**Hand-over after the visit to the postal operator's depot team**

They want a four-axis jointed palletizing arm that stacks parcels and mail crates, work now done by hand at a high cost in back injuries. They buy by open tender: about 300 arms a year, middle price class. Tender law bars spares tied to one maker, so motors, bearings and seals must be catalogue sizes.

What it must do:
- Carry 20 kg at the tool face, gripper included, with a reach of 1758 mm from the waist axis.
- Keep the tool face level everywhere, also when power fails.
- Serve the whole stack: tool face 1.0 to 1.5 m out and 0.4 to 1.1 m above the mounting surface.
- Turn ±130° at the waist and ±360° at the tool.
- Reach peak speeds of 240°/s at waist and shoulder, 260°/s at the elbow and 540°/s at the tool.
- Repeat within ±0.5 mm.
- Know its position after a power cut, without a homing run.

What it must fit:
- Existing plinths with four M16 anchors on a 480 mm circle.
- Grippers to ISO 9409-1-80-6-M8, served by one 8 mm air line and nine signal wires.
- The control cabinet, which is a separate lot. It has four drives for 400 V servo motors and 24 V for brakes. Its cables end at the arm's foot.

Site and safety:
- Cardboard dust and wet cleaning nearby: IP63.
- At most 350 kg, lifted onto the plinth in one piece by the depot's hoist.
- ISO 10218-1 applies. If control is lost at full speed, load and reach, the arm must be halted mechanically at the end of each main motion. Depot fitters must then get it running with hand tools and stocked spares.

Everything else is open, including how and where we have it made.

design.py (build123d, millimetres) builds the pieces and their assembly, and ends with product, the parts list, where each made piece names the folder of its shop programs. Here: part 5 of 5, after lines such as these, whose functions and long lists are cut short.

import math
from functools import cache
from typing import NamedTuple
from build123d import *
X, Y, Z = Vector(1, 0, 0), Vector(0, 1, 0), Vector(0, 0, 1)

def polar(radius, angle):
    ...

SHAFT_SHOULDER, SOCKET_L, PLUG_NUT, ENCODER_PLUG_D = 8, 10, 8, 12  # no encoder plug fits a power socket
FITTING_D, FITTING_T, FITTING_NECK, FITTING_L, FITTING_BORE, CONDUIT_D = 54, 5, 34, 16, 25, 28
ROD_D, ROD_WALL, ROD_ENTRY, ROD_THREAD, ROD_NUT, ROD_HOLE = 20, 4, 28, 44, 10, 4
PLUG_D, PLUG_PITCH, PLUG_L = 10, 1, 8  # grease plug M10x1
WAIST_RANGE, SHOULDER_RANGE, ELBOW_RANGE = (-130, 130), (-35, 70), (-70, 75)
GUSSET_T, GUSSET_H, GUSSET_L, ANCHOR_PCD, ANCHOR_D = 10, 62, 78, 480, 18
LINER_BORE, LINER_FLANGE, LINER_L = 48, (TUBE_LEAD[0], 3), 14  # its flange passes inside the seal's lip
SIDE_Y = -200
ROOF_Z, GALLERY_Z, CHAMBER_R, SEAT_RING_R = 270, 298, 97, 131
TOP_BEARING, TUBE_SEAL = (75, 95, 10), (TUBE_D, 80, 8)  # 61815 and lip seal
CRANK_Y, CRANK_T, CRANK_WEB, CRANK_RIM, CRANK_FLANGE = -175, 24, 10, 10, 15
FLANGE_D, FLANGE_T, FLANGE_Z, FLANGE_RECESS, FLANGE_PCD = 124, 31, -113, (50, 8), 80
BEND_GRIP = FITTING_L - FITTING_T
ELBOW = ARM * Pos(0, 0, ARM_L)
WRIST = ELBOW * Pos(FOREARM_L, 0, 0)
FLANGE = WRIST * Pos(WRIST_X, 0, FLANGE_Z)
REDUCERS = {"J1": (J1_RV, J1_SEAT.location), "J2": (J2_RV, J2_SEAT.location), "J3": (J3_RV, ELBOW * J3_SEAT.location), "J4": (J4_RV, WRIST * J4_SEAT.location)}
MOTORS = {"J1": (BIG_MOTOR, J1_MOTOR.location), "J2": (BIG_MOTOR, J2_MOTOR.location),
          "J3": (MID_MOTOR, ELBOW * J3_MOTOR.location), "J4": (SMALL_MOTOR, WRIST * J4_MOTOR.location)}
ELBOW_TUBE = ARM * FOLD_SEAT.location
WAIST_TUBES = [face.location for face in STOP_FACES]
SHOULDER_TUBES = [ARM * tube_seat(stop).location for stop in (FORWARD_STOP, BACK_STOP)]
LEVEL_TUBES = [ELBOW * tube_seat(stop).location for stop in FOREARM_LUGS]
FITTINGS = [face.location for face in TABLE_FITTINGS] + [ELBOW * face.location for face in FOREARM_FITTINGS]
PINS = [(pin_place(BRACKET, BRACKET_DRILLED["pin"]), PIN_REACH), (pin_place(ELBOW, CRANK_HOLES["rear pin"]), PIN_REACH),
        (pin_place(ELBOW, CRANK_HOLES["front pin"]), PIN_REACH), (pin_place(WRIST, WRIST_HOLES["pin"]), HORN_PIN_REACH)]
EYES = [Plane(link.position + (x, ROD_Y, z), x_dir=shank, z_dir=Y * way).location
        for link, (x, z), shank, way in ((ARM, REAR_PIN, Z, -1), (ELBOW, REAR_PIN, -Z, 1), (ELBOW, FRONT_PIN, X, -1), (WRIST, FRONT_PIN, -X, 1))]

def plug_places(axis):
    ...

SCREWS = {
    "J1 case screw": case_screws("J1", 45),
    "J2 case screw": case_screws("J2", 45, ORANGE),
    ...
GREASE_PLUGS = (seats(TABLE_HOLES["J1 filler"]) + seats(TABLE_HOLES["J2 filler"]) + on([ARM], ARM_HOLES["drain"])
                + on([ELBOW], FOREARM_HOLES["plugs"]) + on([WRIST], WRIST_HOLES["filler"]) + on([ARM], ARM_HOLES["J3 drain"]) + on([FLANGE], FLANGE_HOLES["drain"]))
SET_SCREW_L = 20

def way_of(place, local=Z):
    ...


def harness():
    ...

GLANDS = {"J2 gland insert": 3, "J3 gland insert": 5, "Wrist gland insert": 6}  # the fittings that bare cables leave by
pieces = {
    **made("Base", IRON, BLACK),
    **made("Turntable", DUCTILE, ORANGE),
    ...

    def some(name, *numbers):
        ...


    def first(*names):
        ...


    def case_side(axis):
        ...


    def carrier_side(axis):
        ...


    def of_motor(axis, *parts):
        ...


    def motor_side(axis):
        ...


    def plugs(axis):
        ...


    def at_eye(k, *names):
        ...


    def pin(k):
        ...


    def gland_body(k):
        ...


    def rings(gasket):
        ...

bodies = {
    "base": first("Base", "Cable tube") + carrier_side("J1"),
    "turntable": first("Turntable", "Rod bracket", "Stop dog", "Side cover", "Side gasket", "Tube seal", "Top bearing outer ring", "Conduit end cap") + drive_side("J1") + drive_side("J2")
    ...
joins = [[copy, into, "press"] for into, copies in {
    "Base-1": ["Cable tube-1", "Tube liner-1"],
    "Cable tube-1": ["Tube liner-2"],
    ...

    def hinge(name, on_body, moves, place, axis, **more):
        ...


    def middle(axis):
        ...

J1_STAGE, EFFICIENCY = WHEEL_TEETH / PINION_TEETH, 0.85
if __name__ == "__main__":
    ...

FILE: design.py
    joints = [
        hinge("waist", "base", "turntable", middle("J1"), Z, range=list(WAIST_RANGE)),
        hinge("shoulder", "turntable", "lower arm", middle("J2"), Y, range=list(SHOULDER_RANGE)),
        # As on all such robots, the controller limits shoulder and elbow together: the forearm stays between 85 degrees below level and 22 above,
        # so the elbow has its lower end up to a shoulder of 15, and its upper end from 53 on.
        # A degree past either limit, whatever the shoulder's angle, one of the level crush tubes meets the post of the bell crank.
        hinge("elbow", "lower arm", "forearm", middle("J3"), -Y, range=list(ELBOW_RANGE)),
        hinge("wrist pivot", "forearm", "wrist", WRIST, Y),
        hinge("flange", "wrist", "flange", middle("J4"), Z, range=[-360, 360]),
        hinge("crank pivot", "lower arm", "bell crank", ELBOW * Pos(0, CRANK_Y, 0), Y),
        hinge("rear rod", "turntable", "rear rod", EYES[0], Y),
        hinge("upper rod", "bell crank", "upper rod", EYES[2], Y),
        hinge("J1 centre gear", "turntable", "J1 centre gear", Pos(0, 0, ROOF_Z + TOP_BEARING[2] / 2), Z),
        hinge("J1 rotor", "turntable", "J1 rotor", MOTORS["J1"][1], Z),
        hinge("J2 rotor", "turntable", "J2 rotor", MOTORS["J2"][1], Y),
        hinge("J3 rotor", "forearm", "J3 rotor", MOTORS["J3"][1], -Y),
        hinge("J4 rotor", "wrist", "J4 rotor", MOTORS["J4"][1], Z),
    ]

    def geared(rotor_joint, joint, axis, way):
        """Seen from the case, input and carrier turn the same way; way is -1 where the case is on the link that moves."""
        return {"follows": rotor_joint, "drive": joint, "ratio": way * REDUCERS[axis][0].ratio, "between": first(f"{axis} input gear", f"{axis} crankshaft"), "unit": True}

    def drive(joint, axis, speed, limit, stage=1):
        """Rated torque from the motor and its gearing; the peak is three times that, or the reducer's limit."""
        rated = MOTORS[axis][0].torque * stage * REDUCERS[axis][0].ratio * EFFICIENCY
        return {"joint": joint, "by": of_motor(axis, "stator", "rotor"), "rated": round(rated), "peak": min(round(3 * rated), limit), "speed": speed, "brake": True}

    # ------------------------------------------------------------ order of assembly
    def put(copies, way=None, travel=0):
        return [{"put": copies, **({"from": list(way), "travel": travel} if way else {})}]

    def drive_in(name, *numbers):
        """Screws go in along their axes."""
        kind, steps = SCREWS[name], {}
        for k in numbers or range(1, len(kind.places) + 1):
            steps.setdefault(tuple(round(v, 4) for v in way_of(kind.places[k - 1])), []).append(f"{name}-{k}")
        return [step for way, copies in steps.items() for step in put(copies, way, kind.length + 2)]

    def group(name, *steps):
        return [{"group": name, "steps": [step for more in steps for step in more]}]

    def plug_in(*numbers):
        return [step for k in numbers for step in put([f"Grease plug-{k}"], way_of(GREASE_PLUGS[k - 1]), PLUG_L + 2)]

    def fit_reducer(axis):
        out = way_of(REDUCERS[axis][1])
        return (group(f"{axis} reducer", put(case_side(axis) + carrier_side(axis)), put(first(f"{axis} O-ring"), -out, 40))
                + put([f"@{axis} reducer"], out, 60) + drive_in(f"{axis} case screw"))

    def fit_motor(axis):
        out = way_of(MOTORS[axis][1])
        gear = (put(["Motor pinion-1"], -out, 60) + put(["End washer-5"], -out, 5) + drive_in("End screw", 5) if axis == "J1"
                else put(first(f"{axis} input gear"), -out, 60) + drive_in(f"{axis} input screw"))
        return (group(f"{axis} motor", put(motor_side(axis) + of_motor(axis, "rotor")), put(of_motor(axis, "O-ring"), -out, 70), gear)
                + put([f"@{axis} motor"], out, 150) + drive_in(f"{axis} motor screw"))

    def plug_motor(axis):
        return put(plugs(axis), way_of(plug_places(axis)[0]), PLUG_NUT + 4)

    def fit_pin(k):
        return put(pin(k)[:1], -way_of(PINS[k - 1][0]), 90) + drive_in("Pin screw", 3 * k - 2, 3 * k - 1, 3 * k)

    def lock_eye(k):
        return put([f"End washer-{k}"], way_of(PINS[k - 1][0]), 5) + drive_in("End screw", k)

    def build_rod(name, *ends):
        steps = put(first(name.capitalize()))
        for k in ends:
            away = -way_of(EYES[k - 1], X)
            steps += put(at_eye(k, "nut"), away, ROD_THREAD) + put(at_eye(k, "end", "end ball"), away, ROD_ENTRY + 5)
        return group(name, steps)

    def bearing(k, way):
        return put([f"Bearing cone-{k}", f"Bearing cup-{k}"], way, 70)

    def fit_cap(name, oring, way):
        return group(name.lower(), put([name]), put([f"Cap O-ring-{oring}"], -way, 20)) + put([f"@{name.lower()}"], way, 25)

    def fit_tubes(copies, places):
        return [step for copy, place in zip(copies, places) for step in put([copy], way_of(place), 20)]

    def fit_gasket(name, way):
        """The foam holds its rings."""
        return group(name.lower(), put(first(name)), put(rings(name), way, 5)) + put([f"@{name.lower()}"], way, 15)

    def fit_fitting(k):
        return put([gland_body(k)], way_of(FITTINGS[k - 1]), 10) + drive_in("Fitting screw", 3 * k - 2, 3 * k - 1, 3 * k)

    order = [
        *put(["Base-1"]), *put(["Cable tube-1"], Z, 40), *put(["Tube liner-1"], -Z, LINER_L + 2), *fit_tubes(some("Crush tube", 1, 2), WAIST_TUBES), *drive_in("Stop screw", 1, 2),
        *group("J1 reducer", put(case_side("J1") + carrier_side("J1") + ["J1 input gear-1"]), put(["J1 O-ring-1"], Z, 130), put(["Centre gear-1"], Z, 40),
               drive_in("Centre gear screw"), put(first("Top bearing inner ring", "Top bearing outer ring"), Z, 15)),
        *group("waist", put(["Turntable-1"]), put(["Tube seal-1"], -Z, 135), put(["@J1 reducer"], -Z, 130), drive_in("J1 case screw"),
               put(["Stop dog-1"], -Z, 10), drive_in("Dog screw")),
        *put(["@waist"], Z, 200), *drive_in("J1 carrier screw"), {"put": ["Tube liner-2"], "path": [list(Z * (LINER_L + 12)), list(Y * (SIDE_Y - 40))]},
        *put(["Grease elbow-1"], -Z, PLUG_L + 2), *plug_in(1), *fit_motor("J1"),
        *put(some("Dowel", 1, 2), Z, 15), *group("bracket", put(["Rod bracket-1"]), fit_pin(1)), *put(["@bracket"], Z, 20), *drive_in("Bracket screw"),
        *fit_reducer("J2"), *plug_in(2), *fit_motor("J2"),
        *group("lower arm", put(["Lower arm-1"]), fit_tubes(first("Elbow crush tube"), [ELBOW_TUBE]), drive_in("Elbow stop screw"),
               fit_tubes(first("Forward crush tube", "Back crush tube"), SHOULDER_TUBES), drive_in("Stop screw", 3, 4)),
        *put(["@lower arm"], -Y, 80), *drive_in("J2 carrier screw"), *plug_in(3, 8),
        *[{"put": [f"Conduit saddle-{k}"], "path": [list(Z * way * 60), list(-Y * 60)]} for k, way in ((1, -1), (2, 1))], *drive_in("Saddle screw"),
        *group("forearm", put(["Forearm-1"]), fit_tubes(some("Level crush tube", 1, 2), LEVEL_TUBES), drive_in("Level stop screw"),
               fit_reducer("J3"), plug_in(4, 5), fit_motor("J3")),
        *put(["@forearm"], Y, 20), *drive_in("J3 carrier screw"),
        *group("wrist", put(["Wrist body-1"]), fit_pin(4), fit_reducer("J4"), plug_in(6, 7), fit_motor("J4"), put(["Tool flange-1"], -Z, 10), drive_in("J4 carrier screw"), plug_in(9),
               put(["Wrist clamp-1"], Z, 10), drive_in("Clamp screw", 3, 4),
               put(["Union seal-3"], -Z, 5), put(["Union-3", "Tool socket-1"], -Z, 25), put(["Union nut-3"], Z, 15), put(["Wrist seal-1"], -Y, 40), put(["Wrist seal-2"], Y, 40)),
        *put(["@wrist"], X, 80), *put(["Wrist shaft-1"], -Y, 165), *put(["Seal spacer-1"], -Y, 45), *put(["Seal spacer-2"], Y, 45), *bearing(3, -Y), *bearing(4, Y),
        *put(["Shim-2"], -Y, 15), *put(["Shim-3"], Y, 15), *fit_cap("Wrist cap-1", 2, -Y), *fit_cap("Wrist cap-2", 3, Y), *drive_in("Wrist cap screw"), *put(["Set screw-1"], -Z, SET_SCREW_L + 5),
        *build_rod("rear rod", 1, 2), *put(["@rear rod"], -Y, 35), *lock_eye(1),
        *build_rod("upper rod", 3, 4), *put(["@upper rod"], -Y, 35), *lock_eye(4),
        *put(["Crank shaft-1"], -Y, 15), *drive_in("Crank shaft screw"),
        *group("crank", put(["Bell crank-1"]), put(["Crank seal-1"], Y, 10), bearing(1, -Y), put(["Cup sleeve-1"], -Y, 55), put(["Shim-1"], -Y, 40), bearing(2, -Y)),
        *put(["@crank"], -Y, 100), *put(["Tab washer-1"], -Y, 20), *put(["Lock nut-1"], -Y, 20), *fit_cap("Crank cap-1", 1, -Y), *drive_in("Crank cap screw"),
        *fit_pin(2), *lock_eye(2), *fit_pin(3), *lock_eye(3),
        *[step for k in range(1, len(FITTINGS) + 1) for step in fit_fitting(k)],
        *[step for name, k in GLANDS.items() for step in put(first(name), way_of(FITTINGS[k - 1]), FITTING_L)], *[step for axis in MOTORS for step in plug_motor(axis)],
        *put(["Conduit end cap-1"], Y, BEND_GRIP + 1), *put(["Toothed washer-1"], -Z, 100), *put(["Earth lug-1"], -Z, 100), *drive_in("Earth screw"),
        *group("base clamp", put(["Base clamp-1"]), put(["Cable star-1"], Z, 30), put(["Base clamp cap-1"], Z, 30), drive_in("Clamp cap screw")),
        {"put": ["@base clamp"], "path": [list(Z * 12), list(-X * 200)]}, *drive_in("Clamp screw", 1, 2),
        *group("connector plate", put(["Connector plate-1"]), put(some("Standoff", 1, 2, 3, 4), -X, 15), put(some("Socket gasket", 1, 2), -X, 5),
               put(first("Power socket", "Signal socket"), -X, 25), drive_in("Socket screw"),
               put(some("Union seal", 1, 2), -X, 5), put(some("Union", 1, 2), -X, 25), put(some("Union nut", 1, 2), X, 20), put(["Blanking plug-1"], -X, 20), put(["Battery board-1"], X, 10), drive_in("Board screw"),
               put(["Cell gasket-1"], -X, 5), put(["Cell cover-1"], -X, 5), drive_in("Cell cover screw")),
        *put(["Plate gasket-1"], -X, 10), *put(["@connector plate"], -X, 40), *drive_in("Plate screw"),
        *fit_gasket("Floor gasket", -Z), *put(["Floor cover-1"], -Z, 15), *drive_in("Floor screw"),
        *fit_gasket("Side gasket", -Y), *put(["Side cover-1"], -Y, 10), *drive_in("Side cover screw"),
        *fit_gasket("Forearm gasket", -Y), *put(["Forearm cover-1"], -Y, 10), *drive_in("Forearm cover screw"),
    ]

    product = {
        "name": "Four-axis palletizing robot, 20 kg, 1758 mm",
        "yearly": 300,
        "pieces": pieces,
        "bodies": bodies,
        "joins": joins,
        "joints": joints,
        "loops": [{"between": ["rear rod", "bell crank"], "at": list(EYES[1].position), "axis": list(Y)},
                  {"between": ["upper rod", "wrist"], "at": list(EYES[3].position), "axis": list(Y)}],
        "couples": [geared("J1 centre gear", "waist", "J1", -1),
                    {"follows": "J1 rotor", "drive": "J1 centre gear", "ratio": -J1_STAGE, "between": ["Motor pinion-1", "Centre gear-1"]},
                    geared("J2 rotor", "shoulder", "J2", 1), geared("J3 rotor", "elbow", "J3", -1), geared("J4 rotor", "flange", "J4", 1)],
        "drives": [drive("waist", "J1", 240, 2450, J1_STAGE), drive("shoulder", "J2", 240, 2695), drive("elbow", "J3", 260, 1029), drive("flange", "J4", 540, 412)],
        "tools": [{"on": "Tool flange-1", "at": list(FLANGE.position), "payload_kg": 20}],
        # The cabinet (380 V three-phase, 3.8 kVA) holds the four drives, the brake relays and the two-channel stop circuit; it is left out.
        # Rails: motor phases, 400 V from the drives, through Power socket-1: J1 and J2 9 A rated and 27 A for a second, on its six 40 A poles;
        #        J3 4 and 12 A, J4 1.5 and 4.5 A, on six of its 16 A poles.
        #        Earth: from that socket to the stud in the base, and in each power cable to the motor and the link that carries it.
        #        The lower arm carries only sheathed cables in their conduit, and needs none.
        #        Brakes, 24 V from the brake relays, 2.5 A in all: two cores in each power cable, on the eight 10 A poles. The stop circuit cuts the drives and drops the relays.
        #        Encoders and thermal protectors, 5 V 0.15 A each from the drives: a shielded cable each, through Signal socket-1.
        #        Encoder backup, 3.6 V from the cell on the battery board, whose supercapacitor bridges 15 minutes: a pair to each encoder's pins in Signal socket-1.
        #        Tool: nine cores of 24 V 1.5 A from the cabinet's inputs and outputs to the tool socket, and 6 bar air from union to union.
        # Each line is a finished lead of its own. It is pulled in with its contacts crimped on; the plugs' shells and the slit inserts go on afterwards.
        # Cables in order: two conduits; power and encoder for J1, J2, J3 and J4; tool signals; air; grease line of J1; battery lead; earth.
        "cables": harness(),
        "order": order,
        "show": [{"move": {"waist": -45, "shoulder": 12, "elbow": -34, "flange": -90}, "seconds": 1.1},
                 {"move": {"shoulder": 29, "elbow": -37}, "seconds": 0.6},
                 {"move": {"shoulder": 4, "elbow": -6}, "seconds": 0.8},
                 {"move": {"waist": 90, "shoulder": 55, "elbow": 68, "flange": 270}, "seconds": 1.6},
                 {"move": {"shoulder": 70, "elbow": 70}, "seconds": 0.7},
                 {"move": {"waist": 0, "shoulder": 0, "elbow": 0, "flange": 0}, "seconds": 1.3}],
        "stands": False,
        "mounted": ["Base-1"],
        "carries": [{"on": ["Tool flange-1"], "newtons": 196}],
        # Loads: the payload at 2.5 g downward and 1.5 g sideways, and the upper rod's pull from both with the forearm 35 degrees up, well past its stop.
        "spec": {"grams": 320000, "volts": 400, "ip": 63, "mates": [["Tool flange-1", f"PCD {FLANGE_PCD}"], ["Base-1", f"PCD {ANCHOR_PCD}"]],
                 "loads": [{"on": "Tool flange-1", "newtons": 490, "way": list(-Z), "at": list(FLANGE.position)},
                           {"on": "Tool flange-1", "newtons": 300, "way": list(Y), "at": list(FLANGE.position)},
                           {"on": "Horn pin-1", "newtons": 2850, "way": [-polar(1, 35)[0], 0, -polar(1, 35)[1]], "at": list(EYES[3].position)}]},
    }
